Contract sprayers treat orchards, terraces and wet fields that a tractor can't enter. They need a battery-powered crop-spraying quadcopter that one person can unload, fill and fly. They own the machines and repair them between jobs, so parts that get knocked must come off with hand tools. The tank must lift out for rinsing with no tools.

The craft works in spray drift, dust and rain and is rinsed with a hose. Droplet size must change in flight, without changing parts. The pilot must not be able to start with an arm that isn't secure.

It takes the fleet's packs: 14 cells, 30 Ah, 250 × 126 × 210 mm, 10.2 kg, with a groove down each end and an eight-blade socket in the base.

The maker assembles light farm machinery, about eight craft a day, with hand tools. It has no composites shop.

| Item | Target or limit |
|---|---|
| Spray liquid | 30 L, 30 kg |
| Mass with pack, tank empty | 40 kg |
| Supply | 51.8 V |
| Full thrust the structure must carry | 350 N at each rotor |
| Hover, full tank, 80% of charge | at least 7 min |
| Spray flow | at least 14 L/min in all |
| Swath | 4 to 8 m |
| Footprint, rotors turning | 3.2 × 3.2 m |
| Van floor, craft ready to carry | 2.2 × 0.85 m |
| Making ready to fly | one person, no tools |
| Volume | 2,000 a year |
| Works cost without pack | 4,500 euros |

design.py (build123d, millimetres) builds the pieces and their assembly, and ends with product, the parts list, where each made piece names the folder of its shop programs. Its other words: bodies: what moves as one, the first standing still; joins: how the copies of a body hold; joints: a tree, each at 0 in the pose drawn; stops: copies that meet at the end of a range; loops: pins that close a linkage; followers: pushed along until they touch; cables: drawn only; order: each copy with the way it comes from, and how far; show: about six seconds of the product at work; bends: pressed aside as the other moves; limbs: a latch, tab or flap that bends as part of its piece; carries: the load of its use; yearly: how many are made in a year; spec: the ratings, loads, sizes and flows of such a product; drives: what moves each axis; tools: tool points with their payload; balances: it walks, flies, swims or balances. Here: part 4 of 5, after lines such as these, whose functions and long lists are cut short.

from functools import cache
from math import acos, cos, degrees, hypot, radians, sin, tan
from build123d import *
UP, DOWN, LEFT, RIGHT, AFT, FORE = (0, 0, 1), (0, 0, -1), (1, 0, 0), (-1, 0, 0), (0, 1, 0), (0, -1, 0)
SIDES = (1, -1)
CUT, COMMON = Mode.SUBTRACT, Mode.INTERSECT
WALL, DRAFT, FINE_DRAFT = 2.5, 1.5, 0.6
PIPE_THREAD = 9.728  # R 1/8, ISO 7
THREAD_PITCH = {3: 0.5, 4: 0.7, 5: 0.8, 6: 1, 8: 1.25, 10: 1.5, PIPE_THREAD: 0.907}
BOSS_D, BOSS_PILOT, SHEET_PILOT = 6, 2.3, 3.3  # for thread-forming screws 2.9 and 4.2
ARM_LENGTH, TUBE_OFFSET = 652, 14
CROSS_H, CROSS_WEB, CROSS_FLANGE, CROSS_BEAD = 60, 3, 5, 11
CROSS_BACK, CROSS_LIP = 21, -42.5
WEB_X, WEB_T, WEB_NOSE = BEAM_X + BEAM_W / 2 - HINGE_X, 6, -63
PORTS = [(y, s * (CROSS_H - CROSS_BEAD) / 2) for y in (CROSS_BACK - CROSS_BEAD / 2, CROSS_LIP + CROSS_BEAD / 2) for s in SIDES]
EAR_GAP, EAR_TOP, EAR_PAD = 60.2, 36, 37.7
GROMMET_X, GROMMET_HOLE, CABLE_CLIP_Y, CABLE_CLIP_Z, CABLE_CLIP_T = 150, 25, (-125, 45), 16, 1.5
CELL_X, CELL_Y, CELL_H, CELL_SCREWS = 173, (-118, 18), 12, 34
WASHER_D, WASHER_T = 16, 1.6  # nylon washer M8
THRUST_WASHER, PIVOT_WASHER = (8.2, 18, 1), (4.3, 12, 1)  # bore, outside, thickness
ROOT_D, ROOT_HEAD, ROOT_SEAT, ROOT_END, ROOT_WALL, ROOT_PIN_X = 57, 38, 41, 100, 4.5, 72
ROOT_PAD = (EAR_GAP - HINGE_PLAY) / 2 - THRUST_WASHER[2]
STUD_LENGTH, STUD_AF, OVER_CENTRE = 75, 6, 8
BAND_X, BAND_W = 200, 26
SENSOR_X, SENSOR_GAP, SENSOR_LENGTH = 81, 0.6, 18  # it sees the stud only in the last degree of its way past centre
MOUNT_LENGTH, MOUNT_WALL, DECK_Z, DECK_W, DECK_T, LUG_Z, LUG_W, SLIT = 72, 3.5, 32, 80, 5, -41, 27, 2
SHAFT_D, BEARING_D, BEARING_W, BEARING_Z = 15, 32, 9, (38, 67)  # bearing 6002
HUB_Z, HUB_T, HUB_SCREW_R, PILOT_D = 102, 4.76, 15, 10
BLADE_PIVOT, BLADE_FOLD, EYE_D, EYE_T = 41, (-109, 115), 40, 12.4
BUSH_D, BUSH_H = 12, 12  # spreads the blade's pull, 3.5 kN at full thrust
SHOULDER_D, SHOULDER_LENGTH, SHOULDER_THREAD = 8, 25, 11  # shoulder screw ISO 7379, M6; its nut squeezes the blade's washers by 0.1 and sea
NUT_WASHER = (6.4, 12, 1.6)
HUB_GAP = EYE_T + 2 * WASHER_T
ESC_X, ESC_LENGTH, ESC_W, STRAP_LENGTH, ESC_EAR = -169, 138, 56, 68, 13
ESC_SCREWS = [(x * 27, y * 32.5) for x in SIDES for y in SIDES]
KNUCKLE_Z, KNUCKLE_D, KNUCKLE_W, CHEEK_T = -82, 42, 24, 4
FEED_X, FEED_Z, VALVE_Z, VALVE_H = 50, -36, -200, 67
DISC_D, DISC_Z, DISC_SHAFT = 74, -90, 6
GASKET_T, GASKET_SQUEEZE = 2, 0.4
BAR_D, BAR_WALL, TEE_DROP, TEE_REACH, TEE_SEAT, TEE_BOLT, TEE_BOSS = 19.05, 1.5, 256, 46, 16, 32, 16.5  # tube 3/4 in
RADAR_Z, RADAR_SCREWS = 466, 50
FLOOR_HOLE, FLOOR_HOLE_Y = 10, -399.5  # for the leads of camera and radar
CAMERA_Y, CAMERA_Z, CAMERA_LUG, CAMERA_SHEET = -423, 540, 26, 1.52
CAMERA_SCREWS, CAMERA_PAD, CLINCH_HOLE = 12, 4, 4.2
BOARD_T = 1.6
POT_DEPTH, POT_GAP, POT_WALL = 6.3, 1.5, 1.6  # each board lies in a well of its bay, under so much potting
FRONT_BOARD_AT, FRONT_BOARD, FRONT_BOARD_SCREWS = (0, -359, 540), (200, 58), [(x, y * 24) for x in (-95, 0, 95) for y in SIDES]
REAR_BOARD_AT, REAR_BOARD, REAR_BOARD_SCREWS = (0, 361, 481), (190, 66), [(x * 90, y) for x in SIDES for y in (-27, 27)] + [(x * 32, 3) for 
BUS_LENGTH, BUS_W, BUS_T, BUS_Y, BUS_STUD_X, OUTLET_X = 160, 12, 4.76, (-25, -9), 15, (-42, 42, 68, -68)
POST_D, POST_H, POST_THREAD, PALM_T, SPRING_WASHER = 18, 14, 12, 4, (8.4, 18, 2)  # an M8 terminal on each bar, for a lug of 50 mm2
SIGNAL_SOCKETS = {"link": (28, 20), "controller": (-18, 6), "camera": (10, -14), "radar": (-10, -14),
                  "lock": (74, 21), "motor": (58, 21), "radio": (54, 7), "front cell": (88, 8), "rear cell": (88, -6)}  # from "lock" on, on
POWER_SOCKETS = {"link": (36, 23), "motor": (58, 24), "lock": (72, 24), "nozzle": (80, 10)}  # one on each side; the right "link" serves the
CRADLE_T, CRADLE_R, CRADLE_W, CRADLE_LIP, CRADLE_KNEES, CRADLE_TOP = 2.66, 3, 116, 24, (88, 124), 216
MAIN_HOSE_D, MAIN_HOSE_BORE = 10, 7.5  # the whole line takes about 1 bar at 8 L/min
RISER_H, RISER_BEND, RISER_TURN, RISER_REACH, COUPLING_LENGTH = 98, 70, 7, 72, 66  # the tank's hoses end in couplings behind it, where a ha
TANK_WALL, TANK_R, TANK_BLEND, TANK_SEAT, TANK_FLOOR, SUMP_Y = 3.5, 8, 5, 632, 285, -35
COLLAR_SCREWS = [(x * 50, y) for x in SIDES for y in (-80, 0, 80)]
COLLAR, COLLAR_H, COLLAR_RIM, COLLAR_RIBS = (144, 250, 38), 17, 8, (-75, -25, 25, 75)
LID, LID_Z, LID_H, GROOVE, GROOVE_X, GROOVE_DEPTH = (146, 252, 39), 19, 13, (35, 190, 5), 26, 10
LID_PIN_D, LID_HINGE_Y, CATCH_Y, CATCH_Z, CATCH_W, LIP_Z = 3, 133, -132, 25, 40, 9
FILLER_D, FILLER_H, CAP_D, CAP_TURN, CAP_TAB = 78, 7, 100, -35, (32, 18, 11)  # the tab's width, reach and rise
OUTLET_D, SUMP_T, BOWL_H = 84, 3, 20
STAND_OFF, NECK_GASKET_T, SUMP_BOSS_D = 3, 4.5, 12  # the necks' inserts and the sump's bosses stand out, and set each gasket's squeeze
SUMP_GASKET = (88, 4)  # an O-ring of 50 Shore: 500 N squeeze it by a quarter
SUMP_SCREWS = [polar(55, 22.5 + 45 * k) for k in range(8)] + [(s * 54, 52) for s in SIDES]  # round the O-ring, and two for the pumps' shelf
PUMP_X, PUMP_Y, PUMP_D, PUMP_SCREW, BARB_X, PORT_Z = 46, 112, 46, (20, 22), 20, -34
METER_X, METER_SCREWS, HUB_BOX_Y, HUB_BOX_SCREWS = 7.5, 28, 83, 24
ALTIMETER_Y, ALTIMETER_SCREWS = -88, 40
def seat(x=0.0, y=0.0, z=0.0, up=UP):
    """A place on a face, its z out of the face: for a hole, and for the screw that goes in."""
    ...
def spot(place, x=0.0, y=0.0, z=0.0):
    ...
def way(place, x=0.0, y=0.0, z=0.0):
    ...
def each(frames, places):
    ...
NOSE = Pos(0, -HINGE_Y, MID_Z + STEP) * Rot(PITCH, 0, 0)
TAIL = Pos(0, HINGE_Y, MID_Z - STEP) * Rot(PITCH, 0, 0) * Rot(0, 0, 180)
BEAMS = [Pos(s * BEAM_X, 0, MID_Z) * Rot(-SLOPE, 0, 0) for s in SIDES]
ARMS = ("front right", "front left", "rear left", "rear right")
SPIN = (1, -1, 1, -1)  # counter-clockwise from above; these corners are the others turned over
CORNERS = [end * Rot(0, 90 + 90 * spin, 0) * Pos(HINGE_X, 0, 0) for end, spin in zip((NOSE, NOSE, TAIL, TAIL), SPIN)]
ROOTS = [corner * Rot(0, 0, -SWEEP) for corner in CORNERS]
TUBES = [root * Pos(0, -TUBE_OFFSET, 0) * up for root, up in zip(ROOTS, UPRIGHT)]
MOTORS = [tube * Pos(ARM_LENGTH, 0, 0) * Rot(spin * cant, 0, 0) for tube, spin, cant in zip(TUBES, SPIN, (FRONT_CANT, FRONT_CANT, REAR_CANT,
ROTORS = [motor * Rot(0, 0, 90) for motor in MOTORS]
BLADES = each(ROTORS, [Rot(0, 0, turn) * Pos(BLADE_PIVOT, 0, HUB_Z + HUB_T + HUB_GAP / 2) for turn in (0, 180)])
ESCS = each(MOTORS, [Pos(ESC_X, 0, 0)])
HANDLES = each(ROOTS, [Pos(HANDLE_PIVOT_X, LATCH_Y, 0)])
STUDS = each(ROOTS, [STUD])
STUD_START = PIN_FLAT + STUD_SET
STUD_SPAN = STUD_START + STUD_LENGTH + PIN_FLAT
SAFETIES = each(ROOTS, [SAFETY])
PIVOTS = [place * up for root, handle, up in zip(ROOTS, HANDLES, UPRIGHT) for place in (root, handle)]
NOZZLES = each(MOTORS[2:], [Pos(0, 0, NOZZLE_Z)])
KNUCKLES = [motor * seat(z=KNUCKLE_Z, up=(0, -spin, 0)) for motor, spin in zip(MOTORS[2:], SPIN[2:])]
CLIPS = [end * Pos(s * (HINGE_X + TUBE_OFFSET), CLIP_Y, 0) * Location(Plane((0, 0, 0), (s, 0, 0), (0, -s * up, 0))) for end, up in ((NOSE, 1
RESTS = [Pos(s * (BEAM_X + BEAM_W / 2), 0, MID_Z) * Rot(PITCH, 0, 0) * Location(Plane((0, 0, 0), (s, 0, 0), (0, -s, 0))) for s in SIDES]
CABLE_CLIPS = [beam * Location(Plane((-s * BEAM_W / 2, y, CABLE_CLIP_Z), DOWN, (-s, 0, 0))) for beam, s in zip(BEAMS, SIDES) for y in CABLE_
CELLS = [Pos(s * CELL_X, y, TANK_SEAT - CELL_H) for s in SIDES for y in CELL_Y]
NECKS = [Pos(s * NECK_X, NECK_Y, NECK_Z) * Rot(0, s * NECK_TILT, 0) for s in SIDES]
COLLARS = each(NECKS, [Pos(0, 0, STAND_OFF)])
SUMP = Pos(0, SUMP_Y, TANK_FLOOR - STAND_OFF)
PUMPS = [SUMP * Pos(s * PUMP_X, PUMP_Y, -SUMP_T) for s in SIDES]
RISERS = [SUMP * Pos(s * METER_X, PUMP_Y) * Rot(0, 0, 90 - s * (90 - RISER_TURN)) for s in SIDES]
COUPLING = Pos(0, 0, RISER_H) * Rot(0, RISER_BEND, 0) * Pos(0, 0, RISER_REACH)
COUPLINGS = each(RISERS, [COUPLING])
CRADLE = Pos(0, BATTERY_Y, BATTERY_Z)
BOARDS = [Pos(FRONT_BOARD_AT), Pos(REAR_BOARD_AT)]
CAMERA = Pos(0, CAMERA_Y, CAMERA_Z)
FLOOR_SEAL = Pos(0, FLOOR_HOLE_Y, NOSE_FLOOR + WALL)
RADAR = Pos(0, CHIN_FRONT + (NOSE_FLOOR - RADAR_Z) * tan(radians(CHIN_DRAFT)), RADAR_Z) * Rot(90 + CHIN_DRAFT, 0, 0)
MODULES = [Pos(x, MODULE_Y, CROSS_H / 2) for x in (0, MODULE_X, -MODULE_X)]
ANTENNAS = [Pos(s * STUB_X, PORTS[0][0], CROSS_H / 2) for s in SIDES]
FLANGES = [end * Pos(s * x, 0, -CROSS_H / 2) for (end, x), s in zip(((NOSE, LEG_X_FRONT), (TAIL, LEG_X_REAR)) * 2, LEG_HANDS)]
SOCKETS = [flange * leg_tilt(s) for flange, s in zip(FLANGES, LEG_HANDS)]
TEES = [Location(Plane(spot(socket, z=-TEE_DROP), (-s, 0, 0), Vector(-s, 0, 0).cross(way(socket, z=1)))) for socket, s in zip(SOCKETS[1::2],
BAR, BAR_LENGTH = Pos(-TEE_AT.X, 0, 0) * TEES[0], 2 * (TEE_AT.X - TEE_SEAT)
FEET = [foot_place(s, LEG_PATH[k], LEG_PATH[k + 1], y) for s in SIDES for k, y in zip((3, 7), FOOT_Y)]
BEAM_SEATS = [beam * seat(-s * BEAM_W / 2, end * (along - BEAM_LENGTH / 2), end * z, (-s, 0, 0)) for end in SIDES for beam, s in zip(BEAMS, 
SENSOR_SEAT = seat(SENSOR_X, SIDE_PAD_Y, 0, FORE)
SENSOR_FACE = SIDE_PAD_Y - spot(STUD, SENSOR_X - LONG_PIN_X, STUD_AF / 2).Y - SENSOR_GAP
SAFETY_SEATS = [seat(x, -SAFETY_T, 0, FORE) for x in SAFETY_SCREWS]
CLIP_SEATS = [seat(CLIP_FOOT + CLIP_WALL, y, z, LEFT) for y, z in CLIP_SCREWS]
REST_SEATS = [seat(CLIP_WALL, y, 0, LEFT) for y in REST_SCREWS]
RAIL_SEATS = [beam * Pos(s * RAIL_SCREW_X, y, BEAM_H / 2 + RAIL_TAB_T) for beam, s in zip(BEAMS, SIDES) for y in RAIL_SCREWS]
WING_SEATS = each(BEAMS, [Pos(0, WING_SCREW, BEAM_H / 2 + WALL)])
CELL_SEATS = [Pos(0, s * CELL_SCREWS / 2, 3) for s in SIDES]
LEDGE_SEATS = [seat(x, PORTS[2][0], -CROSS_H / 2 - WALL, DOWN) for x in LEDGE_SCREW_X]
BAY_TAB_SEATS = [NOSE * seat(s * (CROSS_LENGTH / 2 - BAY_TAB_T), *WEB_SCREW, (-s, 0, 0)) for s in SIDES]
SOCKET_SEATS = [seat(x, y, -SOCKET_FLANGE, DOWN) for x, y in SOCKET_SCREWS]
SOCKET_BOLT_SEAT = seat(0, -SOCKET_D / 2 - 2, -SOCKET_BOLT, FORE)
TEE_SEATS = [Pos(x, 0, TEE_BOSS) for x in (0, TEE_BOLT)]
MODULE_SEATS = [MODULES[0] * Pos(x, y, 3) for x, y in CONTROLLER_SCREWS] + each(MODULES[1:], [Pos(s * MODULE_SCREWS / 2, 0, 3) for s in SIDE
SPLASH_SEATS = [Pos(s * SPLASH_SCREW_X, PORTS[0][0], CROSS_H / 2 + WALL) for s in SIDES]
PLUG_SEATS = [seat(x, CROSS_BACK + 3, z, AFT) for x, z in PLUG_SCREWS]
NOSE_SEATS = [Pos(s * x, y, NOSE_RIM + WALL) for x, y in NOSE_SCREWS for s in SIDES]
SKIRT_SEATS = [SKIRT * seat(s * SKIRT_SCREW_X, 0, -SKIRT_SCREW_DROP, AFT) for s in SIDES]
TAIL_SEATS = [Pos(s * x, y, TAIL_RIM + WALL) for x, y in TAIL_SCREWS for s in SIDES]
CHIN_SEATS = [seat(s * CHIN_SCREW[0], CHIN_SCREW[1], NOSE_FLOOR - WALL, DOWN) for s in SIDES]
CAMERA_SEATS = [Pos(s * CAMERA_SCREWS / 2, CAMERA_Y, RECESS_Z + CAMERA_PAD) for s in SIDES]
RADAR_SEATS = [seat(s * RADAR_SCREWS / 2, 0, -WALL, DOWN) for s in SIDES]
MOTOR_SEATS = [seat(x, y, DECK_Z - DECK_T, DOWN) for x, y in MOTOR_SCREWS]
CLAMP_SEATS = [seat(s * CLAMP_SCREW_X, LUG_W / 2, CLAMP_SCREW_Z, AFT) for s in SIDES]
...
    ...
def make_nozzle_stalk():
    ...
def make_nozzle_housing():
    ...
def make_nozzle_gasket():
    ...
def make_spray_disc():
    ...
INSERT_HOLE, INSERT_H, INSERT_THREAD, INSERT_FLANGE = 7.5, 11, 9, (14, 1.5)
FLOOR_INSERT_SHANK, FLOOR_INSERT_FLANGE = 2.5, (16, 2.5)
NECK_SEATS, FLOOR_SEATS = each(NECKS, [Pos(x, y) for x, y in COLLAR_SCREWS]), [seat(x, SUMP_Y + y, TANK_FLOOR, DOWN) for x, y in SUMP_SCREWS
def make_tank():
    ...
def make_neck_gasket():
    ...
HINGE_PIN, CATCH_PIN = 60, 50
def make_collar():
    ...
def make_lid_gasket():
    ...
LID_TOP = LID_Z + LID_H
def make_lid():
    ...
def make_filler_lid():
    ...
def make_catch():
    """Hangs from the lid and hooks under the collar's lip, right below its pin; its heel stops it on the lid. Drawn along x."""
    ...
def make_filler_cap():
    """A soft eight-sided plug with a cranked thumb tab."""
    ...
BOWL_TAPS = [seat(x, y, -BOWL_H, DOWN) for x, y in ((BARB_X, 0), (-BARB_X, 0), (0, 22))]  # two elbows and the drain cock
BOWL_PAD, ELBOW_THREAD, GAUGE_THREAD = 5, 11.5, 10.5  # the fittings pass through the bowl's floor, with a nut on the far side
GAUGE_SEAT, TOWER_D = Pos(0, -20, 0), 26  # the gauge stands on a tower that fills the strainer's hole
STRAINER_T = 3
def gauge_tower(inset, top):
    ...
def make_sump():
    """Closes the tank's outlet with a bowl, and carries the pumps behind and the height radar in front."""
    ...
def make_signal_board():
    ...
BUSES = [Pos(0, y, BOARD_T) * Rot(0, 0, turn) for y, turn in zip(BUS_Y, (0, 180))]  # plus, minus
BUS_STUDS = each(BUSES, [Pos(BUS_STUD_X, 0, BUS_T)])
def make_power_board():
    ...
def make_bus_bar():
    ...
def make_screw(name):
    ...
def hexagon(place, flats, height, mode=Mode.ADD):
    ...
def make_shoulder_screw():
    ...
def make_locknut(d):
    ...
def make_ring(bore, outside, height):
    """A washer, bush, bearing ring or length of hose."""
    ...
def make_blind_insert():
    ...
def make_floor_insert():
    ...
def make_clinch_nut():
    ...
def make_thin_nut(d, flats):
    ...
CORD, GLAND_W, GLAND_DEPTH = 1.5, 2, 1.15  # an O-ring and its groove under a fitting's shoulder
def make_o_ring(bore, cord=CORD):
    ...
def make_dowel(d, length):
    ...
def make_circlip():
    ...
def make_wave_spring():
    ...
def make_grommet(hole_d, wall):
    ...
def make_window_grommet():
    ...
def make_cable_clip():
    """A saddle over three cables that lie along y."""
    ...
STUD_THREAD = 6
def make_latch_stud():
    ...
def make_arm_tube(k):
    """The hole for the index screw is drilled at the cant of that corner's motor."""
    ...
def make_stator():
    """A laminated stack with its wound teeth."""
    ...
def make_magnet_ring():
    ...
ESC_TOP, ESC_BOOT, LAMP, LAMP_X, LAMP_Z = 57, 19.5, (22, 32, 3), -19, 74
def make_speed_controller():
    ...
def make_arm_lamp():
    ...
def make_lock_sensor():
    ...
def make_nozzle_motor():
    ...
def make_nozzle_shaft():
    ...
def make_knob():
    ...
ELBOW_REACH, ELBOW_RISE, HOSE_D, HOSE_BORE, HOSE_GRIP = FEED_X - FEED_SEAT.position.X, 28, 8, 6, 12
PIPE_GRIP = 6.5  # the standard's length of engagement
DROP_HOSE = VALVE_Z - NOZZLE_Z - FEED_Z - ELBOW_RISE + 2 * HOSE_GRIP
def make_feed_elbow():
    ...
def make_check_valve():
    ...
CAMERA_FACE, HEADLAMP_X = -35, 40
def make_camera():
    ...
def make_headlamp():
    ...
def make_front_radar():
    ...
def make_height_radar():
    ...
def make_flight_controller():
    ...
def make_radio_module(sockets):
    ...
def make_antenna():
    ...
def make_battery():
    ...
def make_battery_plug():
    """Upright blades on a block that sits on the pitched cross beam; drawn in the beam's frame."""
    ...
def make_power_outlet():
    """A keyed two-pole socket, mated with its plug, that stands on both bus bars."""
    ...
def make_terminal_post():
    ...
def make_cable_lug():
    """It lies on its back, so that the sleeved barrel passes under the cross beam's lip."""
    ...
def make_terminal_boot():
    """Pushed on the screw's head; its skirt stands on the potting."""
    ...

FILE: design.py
def potting(body, board, size, screws, sockets, buried=()):
    """Fills a bay's well, under and over the board; only sockets and terminals stand out."""
    with BuildPart() as part:
        add(potting_well(board, size, POT_GAP))
        add(body(WALL), mode=COMMON)
        split(bisect_by=Plane(board).offset(BOARD_T + POT_DEPTH), keep=Keep.BOTTOM)
        raised(panel(board, *size, 3), BOARD_T, mode=CUT)
        peg([board * Pos(x, y) for x, y in screws], BOSS_D, -45, -FINE_DRAFT, CUT)
        peg([board * Pos(x, y, BOARD_T) for x, y in [*screws, *sockets]], 7, POT_DEPTH, mode=CUT)
        for piece in buried:
            add(piece, mode=CUT)
    return part.part


def make_front_potting():
    sockets = list(SIGNAL_SOCKETS.values())
    return potting(front_bay_body, BOARDS[0], FRONT_BOARD, FRONT_BOARD_SCREWS, sockets[:4] + both_sides(sockets[4:]), [chin_bosses()])


def make_rear_potting():
    buried = placed(make_bus_bar(), each(BOARDS[1:], BUSES)) + placed(make_power_outlet(), OUTLETS) + placed(make_terminal_post(), POSTS)
    return potting(rear_bay_body, BOARDS[1], REAR_BOARD, REAR_BOARD_SCREWS, both_sides(list(POWER_SOCKETS.values())), buried)


def make_load_cell():
    with BuildPart() as part:
        raised(panel(Location(), 14, CELL_SCREWS + 10, 5), 3)
        turned([(0, 0), (13, 0), (13, CELL_H - 3, 1), (8, CELL_H - 3), (8, CELL_H), (0, CELL_H)])
        peg(CELL_SEATS, 3.2, -3, mode=CUT)
    return part.part


PUMP_H, PUMP_HEAD_D, PUMP_PORT, PUMP_INLET = 76, 54, PORT_Z + SUMP_T, 34


def make_pump():
    """The head hangs under the shelf, with a push-in port for each hose; its outlet can be turned to either side."""
    with BuildPart() as part:
        turned([(0, PUMP_PORT - 10), (PUMP_HEAD_D / 2, PUMP_PORT - 10, 3), (PUMP_HEAD_D / 2, -9), (PUMP_D / 2, -9), (PUMP_D / 2, PUMP_H, 3), (0, PUMP_H)])
        raised(panel(Pos(0, -PUMP_SCREW[1] + 6, 0), 2 * PUMP_SCREW[0] + 10, 22, 4), -9)
        peg(seat(0, 0, PUMP_PORT, FORE), 13, PUMP_INLET)
        peg(seat(-PUMP_HEAD_D / 2 - 1, 0, PUMP_PORT, LEFT), 13, PUMP_HEAD_D + 2)
        peg(PUMP_SEATS, 3, -SUMP_T - 7, mode=CUT)
    return part.part


METER, HUB_BOX = (29, 38, 4), (32, 18, 3)
METER_H, HUB_BOX_H, METER_BARB = 40, 14, 20


def make_flow_meter():
    with BuildPart() as part:
        raised(panel(Pos(0, PUMP_Y, -SUMP_T), *METER), -METER_H)
        for s in SIDES:
            turned([(3, -SUMP_T), (3.8, -SUMP_T), (3.8, METER_BARB - 6), (4.3, METER_BARB - 6), (3.5, METER_BARB), (3, METER_BARB)], Pos(s * METER_X, PUMP_Y))
        peg(METER_SEATS, 3, -SUMP_T - 7, mode=CUT)
    return part.part


def make_cable_hub():
    with BuildPart() as part:
        raised(panel(Pos(0, HUB_BOX_Y), *HUB_BOX), HUB_BOX_H)
        peg(Pos(0, HUB_BOX_Y, HUB_BOX_H), 12, 8)
        peg(HUB_BOX_SEATS, 3, -SUMP_T - 7, mode=CUT)
    return part.part


BARB_LENGTH = 24


def make_sump_elbow():
    drop = PORT_Z + BOWL_H
    with BuildPart() as part:
        hexagon(Location(), 17, drop - 8)
        peg(Location(), 10 + 2 * GLAND_W, -GLAND_DEPTH, mode=CUT)
        peg(Pos(0, 0, -GLAND_DEPTH), 10, ELBOW_THREAD + GLAND_DEPTH)
        peg(seat(0, 0, drop, AFT), 13, BARB_LENGTH)
        peg(Pos(0, 0, ELBOW_THREAD), 6.8, drop - 4 - ELBOW_THREAD, mode=CUT)
        peg(seat(0, 0, drop, AFT), 7, BARB_LENGTH, mode=CUT)
    return part.part


def make_drain_cock():
    with BuildPart() as part:
        hexagon(Location(), 17, -6)
        peg(Location(), 10 + 2 * GLAND_W, -GLAND_DEPTH, mode=CUT)
        peg(Pos(0, 0, -GLAND_DEPTH), 10, ELBOW_THREAD + GLAND_DEPTH)
        turned([(0, -6), (6, -6), (6, -26), (9, -26), (9, -38, 2), (3, -38), (3, -20), (0, -20)])
        peg(Pos(0, 0, ELBOW_THREAD), 6.8, -ELBOW_THREAD - 16, mode=CUT)
    return part.part

def make_riser_hose():
    with BuildPart() as part:
        with BuildLine() as path:
            FilletPolyline((0, 0, 1), (0, 0, RISER_H), spot(COUPLING, z=HOSE_GRIP - COUPLING_LENGTH / 2), radius=3.5 * MAIN_HOSE_D)
        with BuildSketch(Plane.XY.offset(1)):
            Circle(MAIN_HOSE_D / 2)
            Circle(MAIN_HOSE_BORE / 2, mode=CUT)
        sweep(path=path.wire())
    return part.part


def make_hose_coupling():
    """Socket and plug, mated; each shuts its hose when the thumb latch parts them."""
    half = COUPLING_LENGTH / 2
    with BuildPart() as part:
        turned([(3.2, -half), (7, -half), (7, 12 - half), (10, 14 - half), (10, 6), (7, 6), (7, 10), (9, 10), (9, half - 14), (7, half - 12), (7, half), (3.2, half)])
        peg([seat(z=s * half, up=(0, 0, s)) for s in SIDES], MAIN_HOSE_D, -HOSE_GRIP, mode=CUT)
        block(8, 13, -6, 6, -6, 5)
    return part.part


def make_level_gauge():
    with BuildPart() as part:
        turned([(0, -GAUGE_THREAD), (4, -GAUGE_THREAD), (4, GLAND_DEPTH), (4 + GLAND_W, GLAND_DEPTH), (4 + GLAND_W, 0), (8, 0), (8, 4), (4, 4),
                (4, 18), (9, 18, 2), (9, 36, 2), (4, 36), (4, 50), (0, 50)])
    return part.part


def make_strainer():
    """Pushed into the bowl; its stem lifts it out through a mouth of the tank."""
    holes = [Pos(x, y) for x in range(-27, 28, 9) for y in range(-27, 28, 9) if 0 < hypot(x, y) < 33 and hypot(x, y - GAUGE_SEAT.position.Y) > TOWER_D / 2 + 5]
    with BuildPart() as part:
        peg(Location(), OUTLET_D - 4 + 0.08, -STRAINER_T, 6.7)
        turned([(0, 0), (2.5, 0), (2.5, 52), (7, 54), (7, 58), (0, 58)])
        add(gauge_tower(0, 1), mode=CUT)
        peg(holes, 7, -STRAINER_T, mode=CUT)  # 50 mesh is stretched over these
    return part.part


# ---------------------------------------------------------------- assembly

def beyond(seats, grip):
    """The places of the nuts on screws that pass through `grip`."""
    return each(seats, [Pos(0, 0, -grip) * Rot(180, 0, 0)])


HUB_TOP = HUB_Z + 2 * HUB_T + HUB_GAP
BANDS = each(ROOTS, [Location(Plane((BAND_X, -TUBE_OFFSET, 0), FORE, LEFT))])
POSTS = [BOARDS[1] * Pos(p.position) for p in BUS_STUDS]
LUGS = each(POSTS, [Pos(0, 0, POST_H)])
SLEEVE_ENDS = each(PIVOTS, [seat(z=EAR_PAD - SLEEVE_SHANK, up=DOWN)])
BLADE_BOLTS = each(BLADES, [Pos(0, 0, HUB_GAP / 2 + HUB_T)])
KNUCKLE_GRIP = KNUCKLE_W / 2 + CHEEK_T + 0.1
SCREWS = {  # the standard, and the seats
    "Front beam screw": ("ISO7380 M6x16", BEAM_SEATS[:8]),
    "Rear beam screw": ("ISO7380 M6x20", each(BEAM_SEATS[8:], [Pos(0, 0, CRADLE_T)])),
    "Cross beam screw": ("ISO4762 M5x20", each(CORNERS, [seat(WEB_X, y, z, LEFT) for y, z in PORTS])),
    "Leg mount screw": ("ISO4762 M4x12", each(FLANGES, SOCKET_SEATS)),
    "Leg bolt": ("ISO4762 M4x35", each(SOCKETS, [SOCKET_BOLT_SEAT])),
    "Tee bolt": ("ISO4762 M4x40", each(TEES, TEE_SEATS)),
    "Foot screw": ("TAPPING 2.9x9.5", each(FEET, [ring_seat(*FOOT)])),
    "Band screw": ("TAPPING 2.9x9.5", each(BANDS, [ring_seat(*BAND)])),
    "Clip screw": ("TAPPING 4.2x13", each(CLIPS, CLIP_SEATS)),
    "Rest screw": ("TAPPING 4.2x13", each(RESTS, REST_SEATS)),
    "Cable clip screw": ("TAPPING 2.9x9.5", each(CABLE_CLIPS, [Pos(0, 0, CABLE_CLIP_T)])),
    "Rail screw": ("TAPPING 2.9x9.5", RAIL_SEATS),
    "Cell screw": ("TAPPING 2.9x9.5", each(CELLS, CELL_SEATS)),
    "Bay screw": ("ISO7380 M4x10", each((NOSE, TAIL), LEDGE_SEATS) + BAY_TAB_SEATS),
    "Board screw": ("TAPPING 2.9x9.5", [board * Pos(x, y, BOARD_T) for board, holes in zip(BOARDS, (FRONT_BOARD_SCREWS, REAR_BOARD_SCREWS)) for x, y in holes]),
    "Terminal screw": ("ISO4762 M8x16", each(LUGS, [Pos(0, 0, PALM_T + SPRING_WASHER[2])])),
    "Guide screw": ("ISO7380 M4x12", each([CRADLE], each(GUIDES, GUIDE_SEATS))),
    "Splash wall screw": ("ISO4762 M3x8", each([TAIL], SPLASH_SEATS)),
    "Module screw": ("ISO4762 M3x8", each([NOSE], MODULE_SEATS)),
    "Plug screw": ("ISO7380 M4x10", each([TAIL], PLUG_SEATS)),
    "Cover screw": ("TAPPING 2.9x9.5", NOSE_SEATS + TAIL_SEATS + WING_SEATS),
    "Skirt screw": ("ISO7380 M4x12", SKIRT_SEATS),
    "Chin screw": ("TAPPING 2.9x9.5", CHIN_SEATS),
    "Camera screw": ("ISO4762 M3x8", CAMERA_SEATS),
    "Radar screw": ("ISO4762 M3x8", each([RADAR], RADAR_SEATS)),
    "Camera bolt": ("ISO4762 M4x35", [CAMERA * seat(CAMERA_LUG / 2 + CAMERA_SHEET, up=LEFT)]),
    "Pivot screw": ("ISO7380 M4x6", each(SLEEVE_ENDS, [Pos(0, 0, PIVOT_WASHER[2])])),
    "Safety catch screw": ("ISO7380 M3x6", each(SAFETIES, SAFETY_SEATS)),
    "Index screw": ("ISO7380 M4x8", each(MOTORS, [INDEX_SEAT])),
    "Stud screw": ("ISO4762 M4x12", each(STUDS, [seat(STUD_SPAN + PIN_R, up=LEFT)])),
    "Controller screw": ("ISO4762 M4x20", each(ESCS, [Pos(x, y, ESC_EAR) for x, y in ESC_SCREWS])),
    "Clamp screw": ("ISO4762 M5x25", each(MOTORS, CLAMP_SEATS)),
    "Motor screw": ("ISO4762 M4x12", each(MOTORS, MOTOR_SEATS)),
    "Bumper screw": ("ISO4762 M3x10", each(MOTORS, BUMPER_SEATS)),
    "Rain disc screw": ("ISO7380 M3x8", each(ROTORS, RAIN_SEATS)),
    "Hub screw": ("ISO7380 M4x35", each(ROTORS, [Pos(x, y, HUB_TOP) for x, y in HUB_SCREWS])),
    "Bracket screw": ("ISO4762 M3x16", each(MOTORS[2:], BRACKET_SEATS)),
    "Knuckle bolt": ("ISO4762 M6x45", beyond(KNUCKLES, KNUCKLE_GRIP)),
    "Stalk screw": ("TAPPING 2.9x13", each(NOZZLES, STALK_SEATS)),
    "Nozzle motor screw": ("ISO4762 M3x8", each(NOZZLES, NOZZLE_MOTOR_SEATS)),
    "Disc screw": ("ISO7380 M3x8", each(NOZZLES, [seat(z=DISC_Z, up=DOWN)])),
    "Collar screw": ("ISO7380 M4x10", each(COLLARS, [Pos(x, y, WALL) for x, y in COLLAR_SCREWS])),
    "Sump screw": ("ISO7380 M4x12", each([SUMP], [seat(x, y, -SUMP_T, DOWN) for x, y in SUMP_SCREWS])),
    "Shelf screw": ("ISO4762 M3x8", each(PUMPS, PUMP_SEATS) + each([SUMP], ALTIMETER_SEATS + METER_SEATS + HUB_BOX_SEATS)),
}
NUTS = {  # the size, and the places
    "Tee nut": (4, beyond(SCREWS["Tee bolt"][1], 2 * TEE_BOSS)),
    "Camera nut": (4, beyond(SCREWS["Camera bolt"][1], CAMERA_LUG + 2 * CAMERA_SHEET)),
    "Guide nut": (4, beyond(SCREWS["Guide screw"][1], WALL + CRADLE_T)),
    "Blade nut": (6, beyond(BLADE_BOLTS, HUB_TOP - HUB_Z + NUT_WASHER[2])),
}
GROMMETS = [end * seat(s * x, CROSS_BACK, 0, AFT) for end, x in ((NOSE, GROMMET_X), (TAIL, GROMMET_X), (TAIL, BUS_STUD_X)) for s in SIDES]
SENSORS, WINDOWS = each(ROOTS, [SENSOR_SEAT]), each(CORNERS, [WINDOW])
OUTLETS = [BOARDS[1] * Pos(x, sum(BUS_Y) / 2, BOARD_T + BUS_T) for x in OUTLET_X]
BEARINGS = each(MOTORS, [Pos(0, 0, z) for z in BEARING_Z])
SUMP_TAPS = [SUMP * Pos(p.position) for p in BOWL_TAPS]


def placed(piece, places):
    return [place * piece for place in places]


def screws(name):
    return placed(make_screw(SCREWS[name][0]), SCREWS[name][1])


def nuts(name):
    return placed(make_locknut(NUTS[name][0]), NUTS[name][1])


if __name__ == "__main__":
    assembly = Compound(children=[
        NOSE * make_front_cross_beam(),  # Front cross beam-1
        TAIL * make_rear_cross_beam(),  # Rear cross beam-1
        BEAMS[0] * make_left_beam(),  # Left beam-1
        BEAMS[1] * make_right_beam(),  # Right beam-1
        *placed(make_left_bracket(), CORNERS[1:3]),  # Left bracket
        *placed(make_right_bracket(), CORNERS[::3]),  # Right bracket
        CRADLE * make_battery_cradle(),  # Battery cradle-1
        *placed(make_battery_guide(), each([CRADLE], GUIDES)),  # Battery guide
        *placed(make_arm_clip(), CLIPS),  # Arm clip
        *placed(make_blade_rest(), RESTS),  # Blade rest
        Location() * make_left_tank_rail(),  # Left tank rail-1
        Location() * make_right_tank_rail(),  # Right tank rail-1
        *placed(make_load_cell(), CELLS),  # Load cell
        *placed(make_grommet(GROMMET_HOLE, CROSS_WEB), GROMMETS),  # Cable seal
        FLOOR_SEAL * make_grommet(FLOOR_HOLE, WALL),  # Floor seal-1
        *placed(make_window_grommet(), WINDOWS),  # Window grommet
        *placed(make_cable_clip(), CABLE_CLIPS),  # Cable clip
        *placed(make_lock_sensor(), SENSORS),  # Lock sensor
        *placed(make_leg_mount_a(), SOCKETS[::3]),  # Leg mount A
        *placed(make_leg_mount_b(), SOCKETS[1:3]),  # Leg mount B
        Location() * make_left_leg(),  # Left leg-1
        Location() * make_right_leg(),  # Right leg-1
        BAR * make_crossbar(),  # Crossbar-1
        *placed(make_tee_half_a(), TEES),  # Tee half A
        *placed(make_tee_half_b(), TEES),  # Tee half B
        *placed(make_foot(), FEET),  # Foot
        Location() * make_front_bay(),  # Front bay-1
        Location() * make_rear_bay(),  # Rear bay-1
        Location() * make_front_cover(),  # Front cover-1
        Location() * make_rear_cover(),  # Rear cover-1
        TAIL * make_splash_wall(),  # Splash wall-1
        Location() * make_radar_mount(),  # Radar mount-1
        RADAR * make_front_radar(),  # Front radar-1
        CAMERA * make_camera_bracket(),  # Camera bracket-1
        *placed(make_clinch_nut(), beyond(CAMERA_SEATS, CAMERA_PAD + CAMERA_SHEET)),  # Clinch nut
        CAMERA * make_camera(),  # Camera-1
        *placed(make_headlamp(), [CAMERA * seat(s * HEADLAMP_X, CAMERA_FACE, -7, FORE) for s in SIDES]),  # Headlamp
        BOARDS[0] * make_signal_board(),  # Signal board-1
        BOARDS[1] * make_power_board(),  # Power board-1
        *placed(make_bus_bar(), each(BOARDS[1:], BUSES)),  # Bus bar
        *placed(make_power_outlet(), OUTLETS),  # Power outlet
        *placed(make_terminal_post(), POSTS),  # Terminal post
        *placed(make_cable_lug(), LUGS),  # Cable lug
        *placed(make_ring(*SPRING_WASHER), each(LUGS, [Pos(0, 0, PALM_T)])),  # Terminal washer
        *placed(make_terminal_boot(), LUGS),  # Terminal boot
        Location() * make_front_potting(),  # Front potting-1
        Location() * make_rear_potting(),  # Rear potting-1
        NOSE * MODULES[0] * make_flight_controller(),  # Flight controller-1
        NOSE * MODULES[1] * make_radio_module((-1, 0, 1)),  # RTK module-1
        NOSE * MODULES[2] * make_radio_module((1,)),  # Receiver-1
        *placed(make_antenna(), each([NOSE], ANTENNAS)),  # Antenna
        TAIL * make_battery_plug(),  # Battery plug-1
        CRADLE * make_battery(),  # Battery-1
        *placed(make_arm_root(), ROOTS),  # Arm root
        *placed(make_pivot_sleeve(), each(PIVOTS, [Pos(0, 0, EAR_PAD)])),  # Pivot sleeve
        *placed(make_ring(*PIVOT_WASHER), SLEEVE_ENDS),  # Pivot washer
        *placed(make_ring(*THRUST_WASHER), each(ROOTS, [seat(z=s * ROOT_PAD, up=(0, 0, s)) for s in SIDES])),  # Hinge washer
        *placed(make_safety_catch(), SAFETIES),  # Safety catch
        *placed(make_latch_handle(), HANDLES),  # Latch handle
        *placed(make_long_pin(), STUDS),  # Long pin
        *placed(make_short_pin(), each(STUDS, [Pos(STUD_SPAN, 0, 0) * Rot(0, 0, 180)])),  # Short pin
        *placed(make_latch_stud(), STUDS),  # Latch stud
        TUBES[0] * make_arm_tube(0),  # Arm tube front right-1
        TUBES[1] * make_arm_tube(1),  # Arm tube front left-1
        TUBES[2] * make_arm_tube(2),  # Arm tube rear left-1
        TUBES[3] * make_arm_tube(3),  # Arm tube rear right-1
        *placed(make_dowel(4, 55), each(TUBES, [Pos(ROOT_PIN_X, 0, -27.5)])),  # Root pin
        *placed(make_wear_band(), BANDS),  # Wear band
        *placed(make_speed_controller(), ESCS),  # Speed controller
        *placed(make_arm_lamp(), each(ESCS, [Pos(LAMP_X, 0, LAMP_Z)])),  # Arm lamp
        *placed(make_controller_strap(), ESCS),  # Controller strap
        *placed(make_motor_mount(), MOTORS),  # Motor mount
        *placed(make_bumper(), MOTORS),  # Bumper
        *placed(make_stator_carrier(), MOTORS),  # Stator carrier
        *placed(make_stator(), MOTORS),  # Stator
        *placed(make_ring(20.9, BEARING_D, BEARING_W), BEARINGS),  # Bearing outer ring
        *placed(make_ring(SHAFT_D, 20.4, BEARING_W), BEARINGS),  # Bearing inner ring
        *placed(make_bearing_spacer(), each(BEARINGS[::2], [Pos(0, 0, BEARING_W)])),  # Bearing spacer
        *placed(make_bearing_keeper(), each(MOTORS, [Pos(0, 0, DECK_Z)])),  # Bearing keeper
        *placed(make_wave_spring(), each(BEARINGS[::2], [Pos(0, 0, -WAVE_H)])),  # Wave spring
        *placed(make_bell(), ROTORS),  # Bell
        *placed(make_magnet_ring(), ROTORS),  # Magnet ring
        *placed(make_motor_shaft(), ROTORS),  # Motor shaft
        *placed(make_circlip(), each(BEARINGS[::2], [Pos(0, 0, -1)])),  # Circlip
        *placed(make_rain_disc(), ROTORS),  # Rain disc
        *placed(make_hub_plate(), each(ROTORS, [Pos(0, 0, z) for z in (HUB_Z, HUB_TOP - HUB_T)])),  # Hub plate
        *placed(make_hub_spacer(), each(ROTORS, [Pos(0, 0, HUB_Z + HUB_T)])),  # Hub spacer
        *placed(make_ring(8.4, WASHER_D, WASHER_T), each(BLADES, [seat(z=s * EYE_T / 2, up=(0, 0, s)) for s in SIDES])),  # Blade washer
        *placed(make_shoulder_screw(), BLADE_BOLTS),  # Blade bolt
        *placed(make_ring(*NUT_WASHER), beyond(BLADE_BOLTS, HUB_TOP - HUB_Z)),  # Blade nut washer
        *placed(make_ring(SHOULDER_D + 0.02, BUSH_D, BUSH_H), each(BLADES, [Pos(0, 0, -BUSH_H / 2)])),  # Blade bush
        *placed(make_blade_ccw(), BLADES[0:2] + BLADES[4:6]),  # Blade CCW
        *placed(make_blade_cw(), BLADES[2:4] + BLADES[6:8]),  # Blade CW
        *placed(make_nozzle_bracket(), MOTORS[2:]),  # Nozzle bracket
        *placed(make_knob(), each(KNUCKLES, [Pos(0, 0, KNUCKLE_GRIP)])),  # Knuckle knob
        *placed(make_nozzle_stalk(), NOZZLES),  # Nozzle stalk
        *placed(make_nozzle_gasket(), each(NOZZLES, [Pos(0, 0, -GASKET_SQUEEZE / 2)])),  # Nozzle gasket
        *placed(make_nozzle_housing(), NOZZLES),  # Nozzle housing
        *placed(make_nozzle_motor(), NOZZLES),  # Nozzle motor
        *placed(make_nozzle_shaft(), NOZZLES),  # Nozzle shaft
        *placed(make_spray_disc(), each(NOZZLES, [Pos(0, 0, DISC_Z)])),  # Spray disc
        *placed(make_feed_elbow(), each(NOZZLES, [Pos(FEED_X, 0, FEED_Z)])),  # Feed elbow
        *placed(make_ring(HOSE_BORE, HOSE_D, DROP_HOSE), each(NOZZLES, [Pos(FEED_X, 0, FEED_Z + ELBOW_RISE - HOSE_GRIP)])),  # Drop hose
        *placed(make_check_valve(), each(MOTORS[2:], [Pos(FEED_X, 0, VALVE_Z)])),  # Check valve
        Location() * make_tank(),  # Tank-1
        *placed(make_blind_insert(), each(NECK_SEATS, [Pos(0, 0, STAND_OFF)])),  # Tank insert
        *placed(make_floor_insert(), each(FLOOR_SEATS, [Pos(0, 0, FLOOR_INSERT_SHANK - TANK_WALL)])),  # Floor insert
        *placed(make_o_ring(8), each(FLOOR_SEATS, [Pos(0, 0, -TANK_WALL - GLAND_DEPTH / 2)])),  # Insert seal
        *placed(make_neck_gasket(), each(NECKS, [Pos(0, 0, (STAND_OFF - NECK_GASKET_T) / 2)])),  # Neck gasket
        *placed(make_collar(), COLLARS),  # Collar
        *placed(make_lid_gasket(), each(COLLARS, [Pos(0, 0, COLLAR_H)])),  # Lid gasket
        COLLARS[0] * make_lid(),  # Lid-1
        COLLARS[1] * make_filler_lid(),  # Filler lid-1
        COLLARS[1] * Pos(0, 0, LID_TOP + FILLER_H) * Rot(0, 0, CAP_TURN) * make_filler_cap(),  # Filler cap-1
        *placed(make_catch(), each(COLLARS, [Pos(0, CATCH_Y, CATCH_Z)])),  # Catch
        *placed(make_dowel(LID_PIN_D, HINGE_PIN), each(COLLARS, [seat(-HINGE_PIN / 2, LID_HINGE_Y, LID_Z, LEFT)])),  # Lid pin
        *placed(make_dowel(LID_PIN_D, CATCH_PIN), each(COLLARS, [seat(-CATCH_PIN / 2, CATCH_Y, CATCH_Z, LEFT)])),  # Catch pin
        SUMP * Pos(0, 0, STAND_OFF / 2) * make_o_ring(*SUMP_GASKET),  # Sump gasket-1
        SUMP * make_sump(),  # Sump-1
        SUMP * make_strainer(),  # Strainer-1
        SUMP * GAUGE_SEAT * make_level_gauge(),  # Level gauge-1
        *placed(make_sump_elbow(), SUMP_TAPS[:2]),  # Sump elbow
        SUMP_TAPS[2] * make_drain_cock(),  # Drain cock-1
        *placed(make_o_ring(10), each(SUMP_TAPS, [Pos(0, 0, -GLAND_DEPTH / 2)])),  # Elbow seal
        *placed(make_thin_nut(10, 16), each(SUMP_TAPS, [Pos(0, 0, BOWL_PAD)])),  # Elbow nut
        SUMP * GAUGE_SEAT * Pos(0, 0, GLAND_DEPTH / 2) * make_o_ring(8),  # Gauge seal-1
        SUMP * GAUGE_SEAT * seat(z=-BOWL_PAD, up=DOWN) * make_thin_nut(8, 13),  # Gauge nut-1
        *placed(make_pump(), PUMPS),  # Pump
        SUMP * make_flow_meter(),  # Flow meter-1
        *placed(make_riser_hose(), RISERS),  # Riser hose
        *placed(make_hose_coupling(), COUPLINGS),  # Hose coupling
        SUMP * make_cable_hub(),  # Cable hub-1
        SUMP * Pos(0, ALTIMETER_Y, -SUMP_T) * Rot(180, 0, 0) * make_height_radar(),  # Height radar-1
        *screws("Front beam screw"),  # Front beam screw
        *screws("Rear beam screw"),  # Rear beam screw
        *screws("Cross beam screw"),  # Cross beam screw
        *screws("Leg mount screw"),  # Leg mount screw
        *screws("Leg bolt"),  # Leg bolt
        *screws("Tee bolt"),  # Tee bolt
        *screws("Foot screw"),  # Foot screw
        *screws("Band screw"),  # Band screw
        *screws("Clip screw"),  # Clip screw
        *screws("Rest screw"),  # Rest screw
        *screws("Cable clip screw"),  # Cable clip screw
        *screws("Rail screw"),  # Rail screw
        *screws("Cell screw"),  # Cell screw
        *screws("Bay screw"),  # Bay screw
        *screws("Board screw"),  # Board screw
        *screws("Terminal screw"),  # Terminal screw
        *screws("Guide screw"),  # Guide screw
        *screws("Splash wall screw"),  # Splash wall screw
        *screws("Module screw"),  # Module screw
        *screws("Plug screw"),  # Plug screw
        *screws("Cover screw"),  # Cover screw
        *screws("Skirt screw"),  # Skirt screw
        *screws("Chin screw"),  # Chin screw
        *screws("Camera screw"),  # Camera screw
        *screws("Radar screw"),  # Radar screw
        *screws("Camera bolt"),  # Camera bolt
        *screws("Pivot screw"),  # Pivot screw
        *screws("Safety catch screw"),  # Safety catch screw
        *screws("Index screw"),  # Index screw
        *screws("Stud screw"),  # Stud screw
        *screws("Controller screw"),  # Controller screw
        *screws("Clamp screw"),  # Clamp screw
        *screws("Motor screw"),  # Motor screw
        *screws("Bumper screw"),  # Bumper screw
        *screws("Rain disc screw"),  # Rain disc screw
        *screws("Hub screw"),  # Hub screw
        *screws("Bracket screw"),  # Bracket screw
        *screws("Knuckle bolt"),  # Knuckle bolt
        *screws("Stalk screw"),  # Stalk screw
        *screws("Nozzle motor screw"),  # Nozzle motor screw
        *screws("Disc screw"),  # Disc screw
        *screws("Collar screw"),  # Collar screw
        *screws("Sump screw"),  # Sump screw
        *screws("Shelf screw"),  # Shelf screw
        *nuts("Tee nut"),  # Tee nut
        *nuts("Camera nut"),  # Camera nut
        *nuts("Guide nut"),  # Guide nut
        *nuts("Blade nut"),  # Blade nut
    ])


# ---------------------------------------------------------------- product

def unit(name, finish, material, grams, *threads, **more):
    return dict(bought=name, finish=finish, material=material, grams=grams, **({"threads": list(threads)} if threads else {}), **more)


def thread(place, d, start, end, male=False):
    return {"male": male, "d": d, "pitch": THREAD_PITCH[d], "from": spot(place, z=start), "to": spot(place, z=end)}


ALLOY, CASTING, SHEET, STEEL, HARD_STEEL, NYLON = "aluminium 6061-T6", "aluminium A380", "aluminium 5052-H32", "stainless steel 304", "stainless steel 420", "PA6-GF30"
ANODISED, PAINTED, BLACK, GREY, ORANGE, BRIGHT = "black anodised", "#1e1e20 paint", "#1c1c1e plastic", "#3a3a3c plastic", "#fb8a22 plastic", "stainless steel"
RUBBER, RED, HOSE = "black rubber", "#c0281e plastic", "#eeeeee plastic"
MOTOR_NAME, NOZZLE_NAME = "frameless outrunner motor 11115, 95 rpm/V, 52 V 2600 W", "sealed brushless nozzle motor with driver, 52 V 500 W"
ESC_NAME, CAMERA_NAME = "potted FOC speed controller 14S 150 A (240 A phase peak) with arm light and tube saddle", "FPV camera with two LED lights, 12 V 6 W"
MADE = [
    (ALLOY, ANODISED, ("Front cross beam", "Rear cross beam", "Left beam", "Right beam", "Left leg", "Right leg", "Crossbar", "Motor mount", "Controller strap", "Hub plate", "Hub spacer")),
    (ALLOY, "aluminium", ("Bearing spacer", "Bearing keeper")),
    (CASTING, PAINTED, ("Left bracket", "Right bracket", "Arm root", "Latch handle", "Leg mount A", "Leg mount B", "Stator carrier", "Bell")),
    (SHEET, ANODISED, ("Battery cradle", "Camera bracket")),
    (HARD_STEEL, BRIGHT, ("Pivot sleeve",)),
    (STEEL, BRIGHT, ("Long pin", "Short pin", "Motor shaft")),
    (NYLON, BLACK, ("Arm clip", "Blade rest", "Battery guide", "Left tank rail", "Right tank rail", "Tee half A", "Tee half B", "Bumper", "Rain disc",
                    "Nozzle bracket", "Nozzle stalk", "Nozzle housing")),
    (NYLON, "#606060 plastic", ("Blade CCW", "Blade CW")),
    ("PA6", BLACK, ("Foot", "Wear band")),
    ("ASA", ORANGE, ("Front cover", "Rear cover")),
    ("PC-ABS V0", BLACK, ("Front bay", "Rear bay", "Splash wall", "Radar mount")),
    ("acetal (POM)", BLACK, ("Spray disc", "Catch", "Safety catch")),
    ("HDPE", "#f0f0f0 plastic", ("Tank",)),
    ("PP", BLACK, ("Collar", "Sump")),
    ("PP", GREY, ("Lid", "Filler lid")),
    ("TPE", "#ee2c3a plastic", ("Filler cap",)),
    ("rubber EPDM", RUBBER, ("Nozzle gasket",)),
    ("foam", RUBBER, ("Lid gasket", "Neck gasket")),  # closed-cell EPDM
    ("FR4", "green plastic", ("Signal board", "Power board")),
    ("copper", "tin", ("Bus bar",)),
]
PIECES = {name: dict(folder=name.lower().replace(" ", "_"), material=material, finish=finish) for material, finish, names in MADE for name in names} | {
    **{name: {"bought": standard, "material": STEEL, "finish": BRIGHT} for name, (standard, _) in SCREWS.items()},
    **{name: {"bought": f"ISO10511 M{size}", "material": STEEL, "finish": BRIGHT} for name, (size, _) in NUTS.items()},
    "Hinge washer": unit("polymer thrust washer 8 x 18 x 1 h13", GREY, "acetal (POM)", 0.3), "Pivot washer": unit("large washer ISO 7093 M4", BRIGHT, STEEL, 0.8),

    "Blade bolt": unit("shoulder screw ISO 7379 8 x 25 M6, 12.9, zinc flake ISO 10683", "zinc steel", "alloy steel 42CrMo4", 17, thread(Pos(0, 0, -SHOULDER_LENGTH), 6, 0, -SHOULDER_THREAD, True)),
    "Blade nut washer": {"bought": "ISO7089 M6", "material": STEEL, "finish": BRIGHT}, "Sump gasket": {"bought": "ORING {}x{}".format(*SUMP_GASKET), "material": "rubber EPDM"},
    "Wave spring": unit("wave spring washer for a 32 mm bearing, 100 N at 2 mm", BRIGHT, "stainless spring steel 301", 1, flexible=True),
    "Blade washer": {"bought": "NYLON M8"}, "Root pin": {"bought": "ISO2338 4x55", "material": STEEL},
    "Elbow nut": {"bought": "ISO4035 M10", "material": STEEL, "finish": BRIGHT}, "Gauge nut": {"bought": "ISO4035 M8", "material": STEEL, "finish": BRIGHT},
    "Elbow seal": {"bought": "ORING 10x1.5", "material": "rubber FKM"}, "Gauge seal": {"bought": "ORING 8x1.5", "material": "rubber FKM"},
    "Tank insert": unit("blind flanged heat-set insert M4, knurled", BRIGHT, STEEL, 5, thread(Location(), 4, 0, -INSERT_THREAD)),
    "Floor insert": unit("blind flanged press-in insert M4, knurled, grooved under its flange", BRIGHT, STEEL, 6, thread(Location(), 4, 0, -INSERT_THREAD)),
    "Insert seal": {"bought": "ORING 8x1.5", "material": "rubber FKM"},
    "Lid pin": unit(f"hinge pin 3 x {HINGE_PIN} with a knurled end", BRIGHT, STEEL, 3), "Catch pin": unit(f"hinge pin 3 x {CATCH_PIN} with a knurled end", BRIGHT, STEEL, 3),
    "Clinch nut": {"bought": "CLINCH M3", "material": STEEL}, "Bearing outer ring": {"bought": "BEARING 6002"}, "Bearing inner ring": {"bought": "BEARING 6002"},
    "Circlip": unit("circlip DIN 471 15 x 1", BRIGHT, "stainless spring steel 301", 1, flexible=True),
    "Blade bush": unit("plain bush 8 x 12 x 12", "brass", "sintered bronze", 5),
    "Cable seal": unit("grommet for a 25 mm hole", RUBBER, "rubber EPDM", 2),
    "Floor seal": unit("grommet for a 10 mm hole", RUBBER, "rubber EPDM", 0.5),
    "Window grommet": unit("oblong grommet 27 x 37 for a 6 mm wall", RUBBER, "rubber EPDM", 2),
    "Cable clip": unit("nylon cable clip 20 x 6", BLACK, "PA6", 0.7),
    "Latch stud": unit("hexagon standoff M4 x 75 + 6", BRIGHT, STEEL, 18, thread(seat(STUD_START, up=LEFT), 4, 0, -STUD_THREAD, True), thread(seat(STUD_START + STUD_LENGTH, up=LEFT), 4, 0, -10)),
    **{f"Arm tube {name}": unit("woven carbon tube 50 x 46, cut, chamfered and drilled", "#2b2b29 plastic", "carbon fibre", 300) for name in ARMS},
    "Lock sensor": unit("inductive proximity switch M6 with lock nut, 12 V, 1 mm on stainless steel", BRIGHT, STEEL, 5, thread(Location(), 6, 0, SENSOR_FACE - SENSOR_LENGTH, True)),
    "Stator": unit(MOTOR_NAME, "copper", "electrical steel M270-35A", 760),
    "Magnet ring": unit(MOTOR_NAME, PAINTED, "mild steel S235", 480),
    "Speed controller": unit(ESC_NAME, PAINTED, CASTING, 480),
    "Arm lamp": unit(ESC_NAME, "#f7d777 plastic", "PC", 2),
    "Nozzle motor": unit(NOZZLE_NAME, BRIGHT, STEEL, 210, *[thread(p, 3, -WALL, -WALL - 7) for p in NOZZLE_MOTOR_SEATS]),
    "Nozzle shaft": unit(NOZZLE_NAME, BRIGHT, STEEL, 14, thread(Pos(0, 0, DISC_Z + WALL), 3, 0, 8)),
    "Knuckle knob": unit("round knob M6", BLACK, "PA6", 20, thread(Location(), 6, 0, 16)),
    "Feed elbow": unit("push-in swivel elbow R1/8 with sealant, for 8 mm hose", BLACK, "acetal (POM)", 8, thread(seat(-ELBOW_REACH, up=LEFT), PIPE_THREAD, 0, -PIPE_GRIP, True)),
    "Drop hose": unit("polyurethane hose 8 x 6", HOSE, "TPU", 3), "Riser hose": unit("polyurethane hose 10 x 7.5", HOSE, "TPU", 6),
    "Check valve": unit("push-in check valve from 10 to 8 mm hose, opens at 0.1 bar", BLACK, "acetal (POM)", 15),
    "Camera": unit(CAMERA_NAME, GREY, "ABS", 110),
    "Headlamp": unit(CAMERA_NAME, "#fff4c8 plastic", "PC", 2),
    "Front radar": unit("obstacle radar 12 V 4 W", "#2c2c2e plastic", "ABS", 170, *[thread(Pos(s * RADAR_SCREWS / 2, 0), 3, 0, 8) for s in SIDES]),
    "Height radar": unit("height radar 12 V 2 W", BLACK, "ABS", 90, *[thread(Pos(s * ALTIMETER_SCREWS / 2, 0), 3, 0, 8) for s in SIDES]),
    "Flight controller": unit("flight controller 12 V 5 W", "dark grey paint", CASTING, 190),
    "RTK module": unit("RTK positioning and heading module for two antennas, 12 V 1 W", "dark grey paint", CASTING, 45),
    "Receiver": unit("radio receiver with built-in antennas, 12 V 1 W", "dark grey paint", CASTING, 45),
    "Antenna": unit("helical GNSS antenna on an M4 swivel foot", BLACK, "ABS", 20, thread(Location(), 4, 0, -6, True)),
    "Battery": unit("lithium battery pack 14S 51.8 V 30 Ah in a hard case, with protection, switch and thermistor", BLACK, "PC", 10200),
    "Battery plug": unit("eight-blade battery connector 600 A, floating 1 mm, with guide pins", BLACK, "PBT-GF30 V0", 190),
    "Power outlet": unit("keyed two-pole plug and socket 150 A", "#f0b010 plastic", "PA6-GF30 V0", 25),
    "Cable lug": unit("cable lug M8, 50 mm2, with adhesive heat-shrink sleeve", "tin", "copper", 22),
    "Terminal post": unit("solder terminal M8, 600 A", "tin", "copper", 26, thread(Pos(0, 0, POST_H), 8, 0, -POST_THREAD)),
    "Terminal washer": unit("conical washer DIN 6796 M8, pressed flat", BRIGHT, "stainless spring steel 301", 3),
    "Terminal boot": unit("insulating boot for an M8 terminal", RUBBER, "silicone", 3),
    **{f"{end} potting": unit(f"soft clear two-part polyurethane potting, {ml} ml", "clear", "TPU", round(1.1 * ml)) for end, ml in (("Front", 190), ("Rear", 250))},
    "Load cell": unit("button load cell 50 kg", BRIGHT, STEEL, 35),
    "Pump": unit("brushless impeller pump 52 V 30 W, 8 L/min", BLACK, "PP", 380, *[thread(p, 3, -SUMP_T, -SUMP_T - 7) for p in PUMP_SEATS]),
    "Cable hub": unit("potted five-way distributor with a keyed waterproof socket", BLACK, "PA6", 15, *[thread(p, 3, -SUMP_T, -SUMP_T - 7) for p in HUB_BOX_SEATS]),
    "Flow meter": unit("two-channel ultrasonic flow meter 12 V 1 W with barbed outlets", BLACK, "ABS", 60, *[thread(p, 3, -SUMP_T, -SUMP_T - 7) for p in METER_SEATS]),
    "Level gauge": unit("float level switch M8", "white plastic", "PP", 12, thread(Location(), 8, 0, -GAUGE_THREAD, True)),
    "Sump elbow": unit("push-in bulkhead elbow M10 for 10 mm hose", "brass", "brass CW617N", 45, thread(Location(), 10, 0, ELBOW_THREAD, True)),
    "Drain cock": unit("bulkhead drain cock M10, a twist opens it", BLACK, "PP", 10, thread(Location(), 10, 0, ELBOW_THREAD, True)),
    "Hose coupling": unit("push-in quick coupling for 10 mm hose, plug and socket, both valved", "white plastic", "acetal (POM)", 22),
    "Strainer": unit("mesh strainer disc 80 mm with a stem", "white plastic", "PP", 12),
}
PIECES["Safety catch"]["flexible"] = True


def share(k, *names, **counts):
    """The copies that belong to arm, nozzle, leg or lid k: one of each name, or (name, count)."""
    return [f"{name}-{k * n + i + 1}" for name, n in (x if isinstance(x, tuple) else (x, 1) for x in names) for i in range(n)]


def one(name, k):
    return f"{name}-{k + 1}"


def blade(k, i):
    return f"Blade {'CCW' if SPIN[k] > 0 else 'CW'}-{k // 2 * 2 + i + 1}"


def tube(k):
    return f"Arm tube {ARMS[k]}-1"


def hinge(name, on, moves, place, axis=UP, **more):
    return {"name": name, "type": "hinge", "on": on, "moves": moves, "at": place.position, "axis": way(place, *axis), **more}


def put(copies, place=Location(), toward=UP, travel=60, **more):
    return {"put": [copies] if isinstance(copies, str) else copies, "from": way(place, *toward), "travel": travel, **more}


def fasten(name, k=0, count=None, clear=2):
    """The steps that drive screws or nuts: all of that name, or the k-th lot of `count`."""
    places = (SCREWS | NUTS)[name][1]
    lots, travel = {}, float(SCREWS[name][0].split("x")[1]) + clear if name in SCREWS else 12
    for i in range(k * count, (k + 1) * count) if count else range(len(places)):
        lots.setdefault(tuple(round(v, 4) + 0.0 for v in way(places[i], z=1)), []).append(one(name, i))
    return [put(copies, toward=toward, travel=travel) for toward, copies in lots.items()]


def group(name, steps, place=Location(), toward=UP, travel=100, **more):
    return [{"group": name, "steps": steps}, put("@" + name, place, toward, travel, **more)]


LIDS, HANDS = ("Lid-1", "Filler lid-1"), ("left", "right")
BRACKETS = ("Right bracket-1", "Left bracket-1", "Left bracket-2", "Right bracket-2")
bodies, joints, joins, loops, limbs, followers, stops, drives = {"frame": []}, [], [], [], [], [], [], []
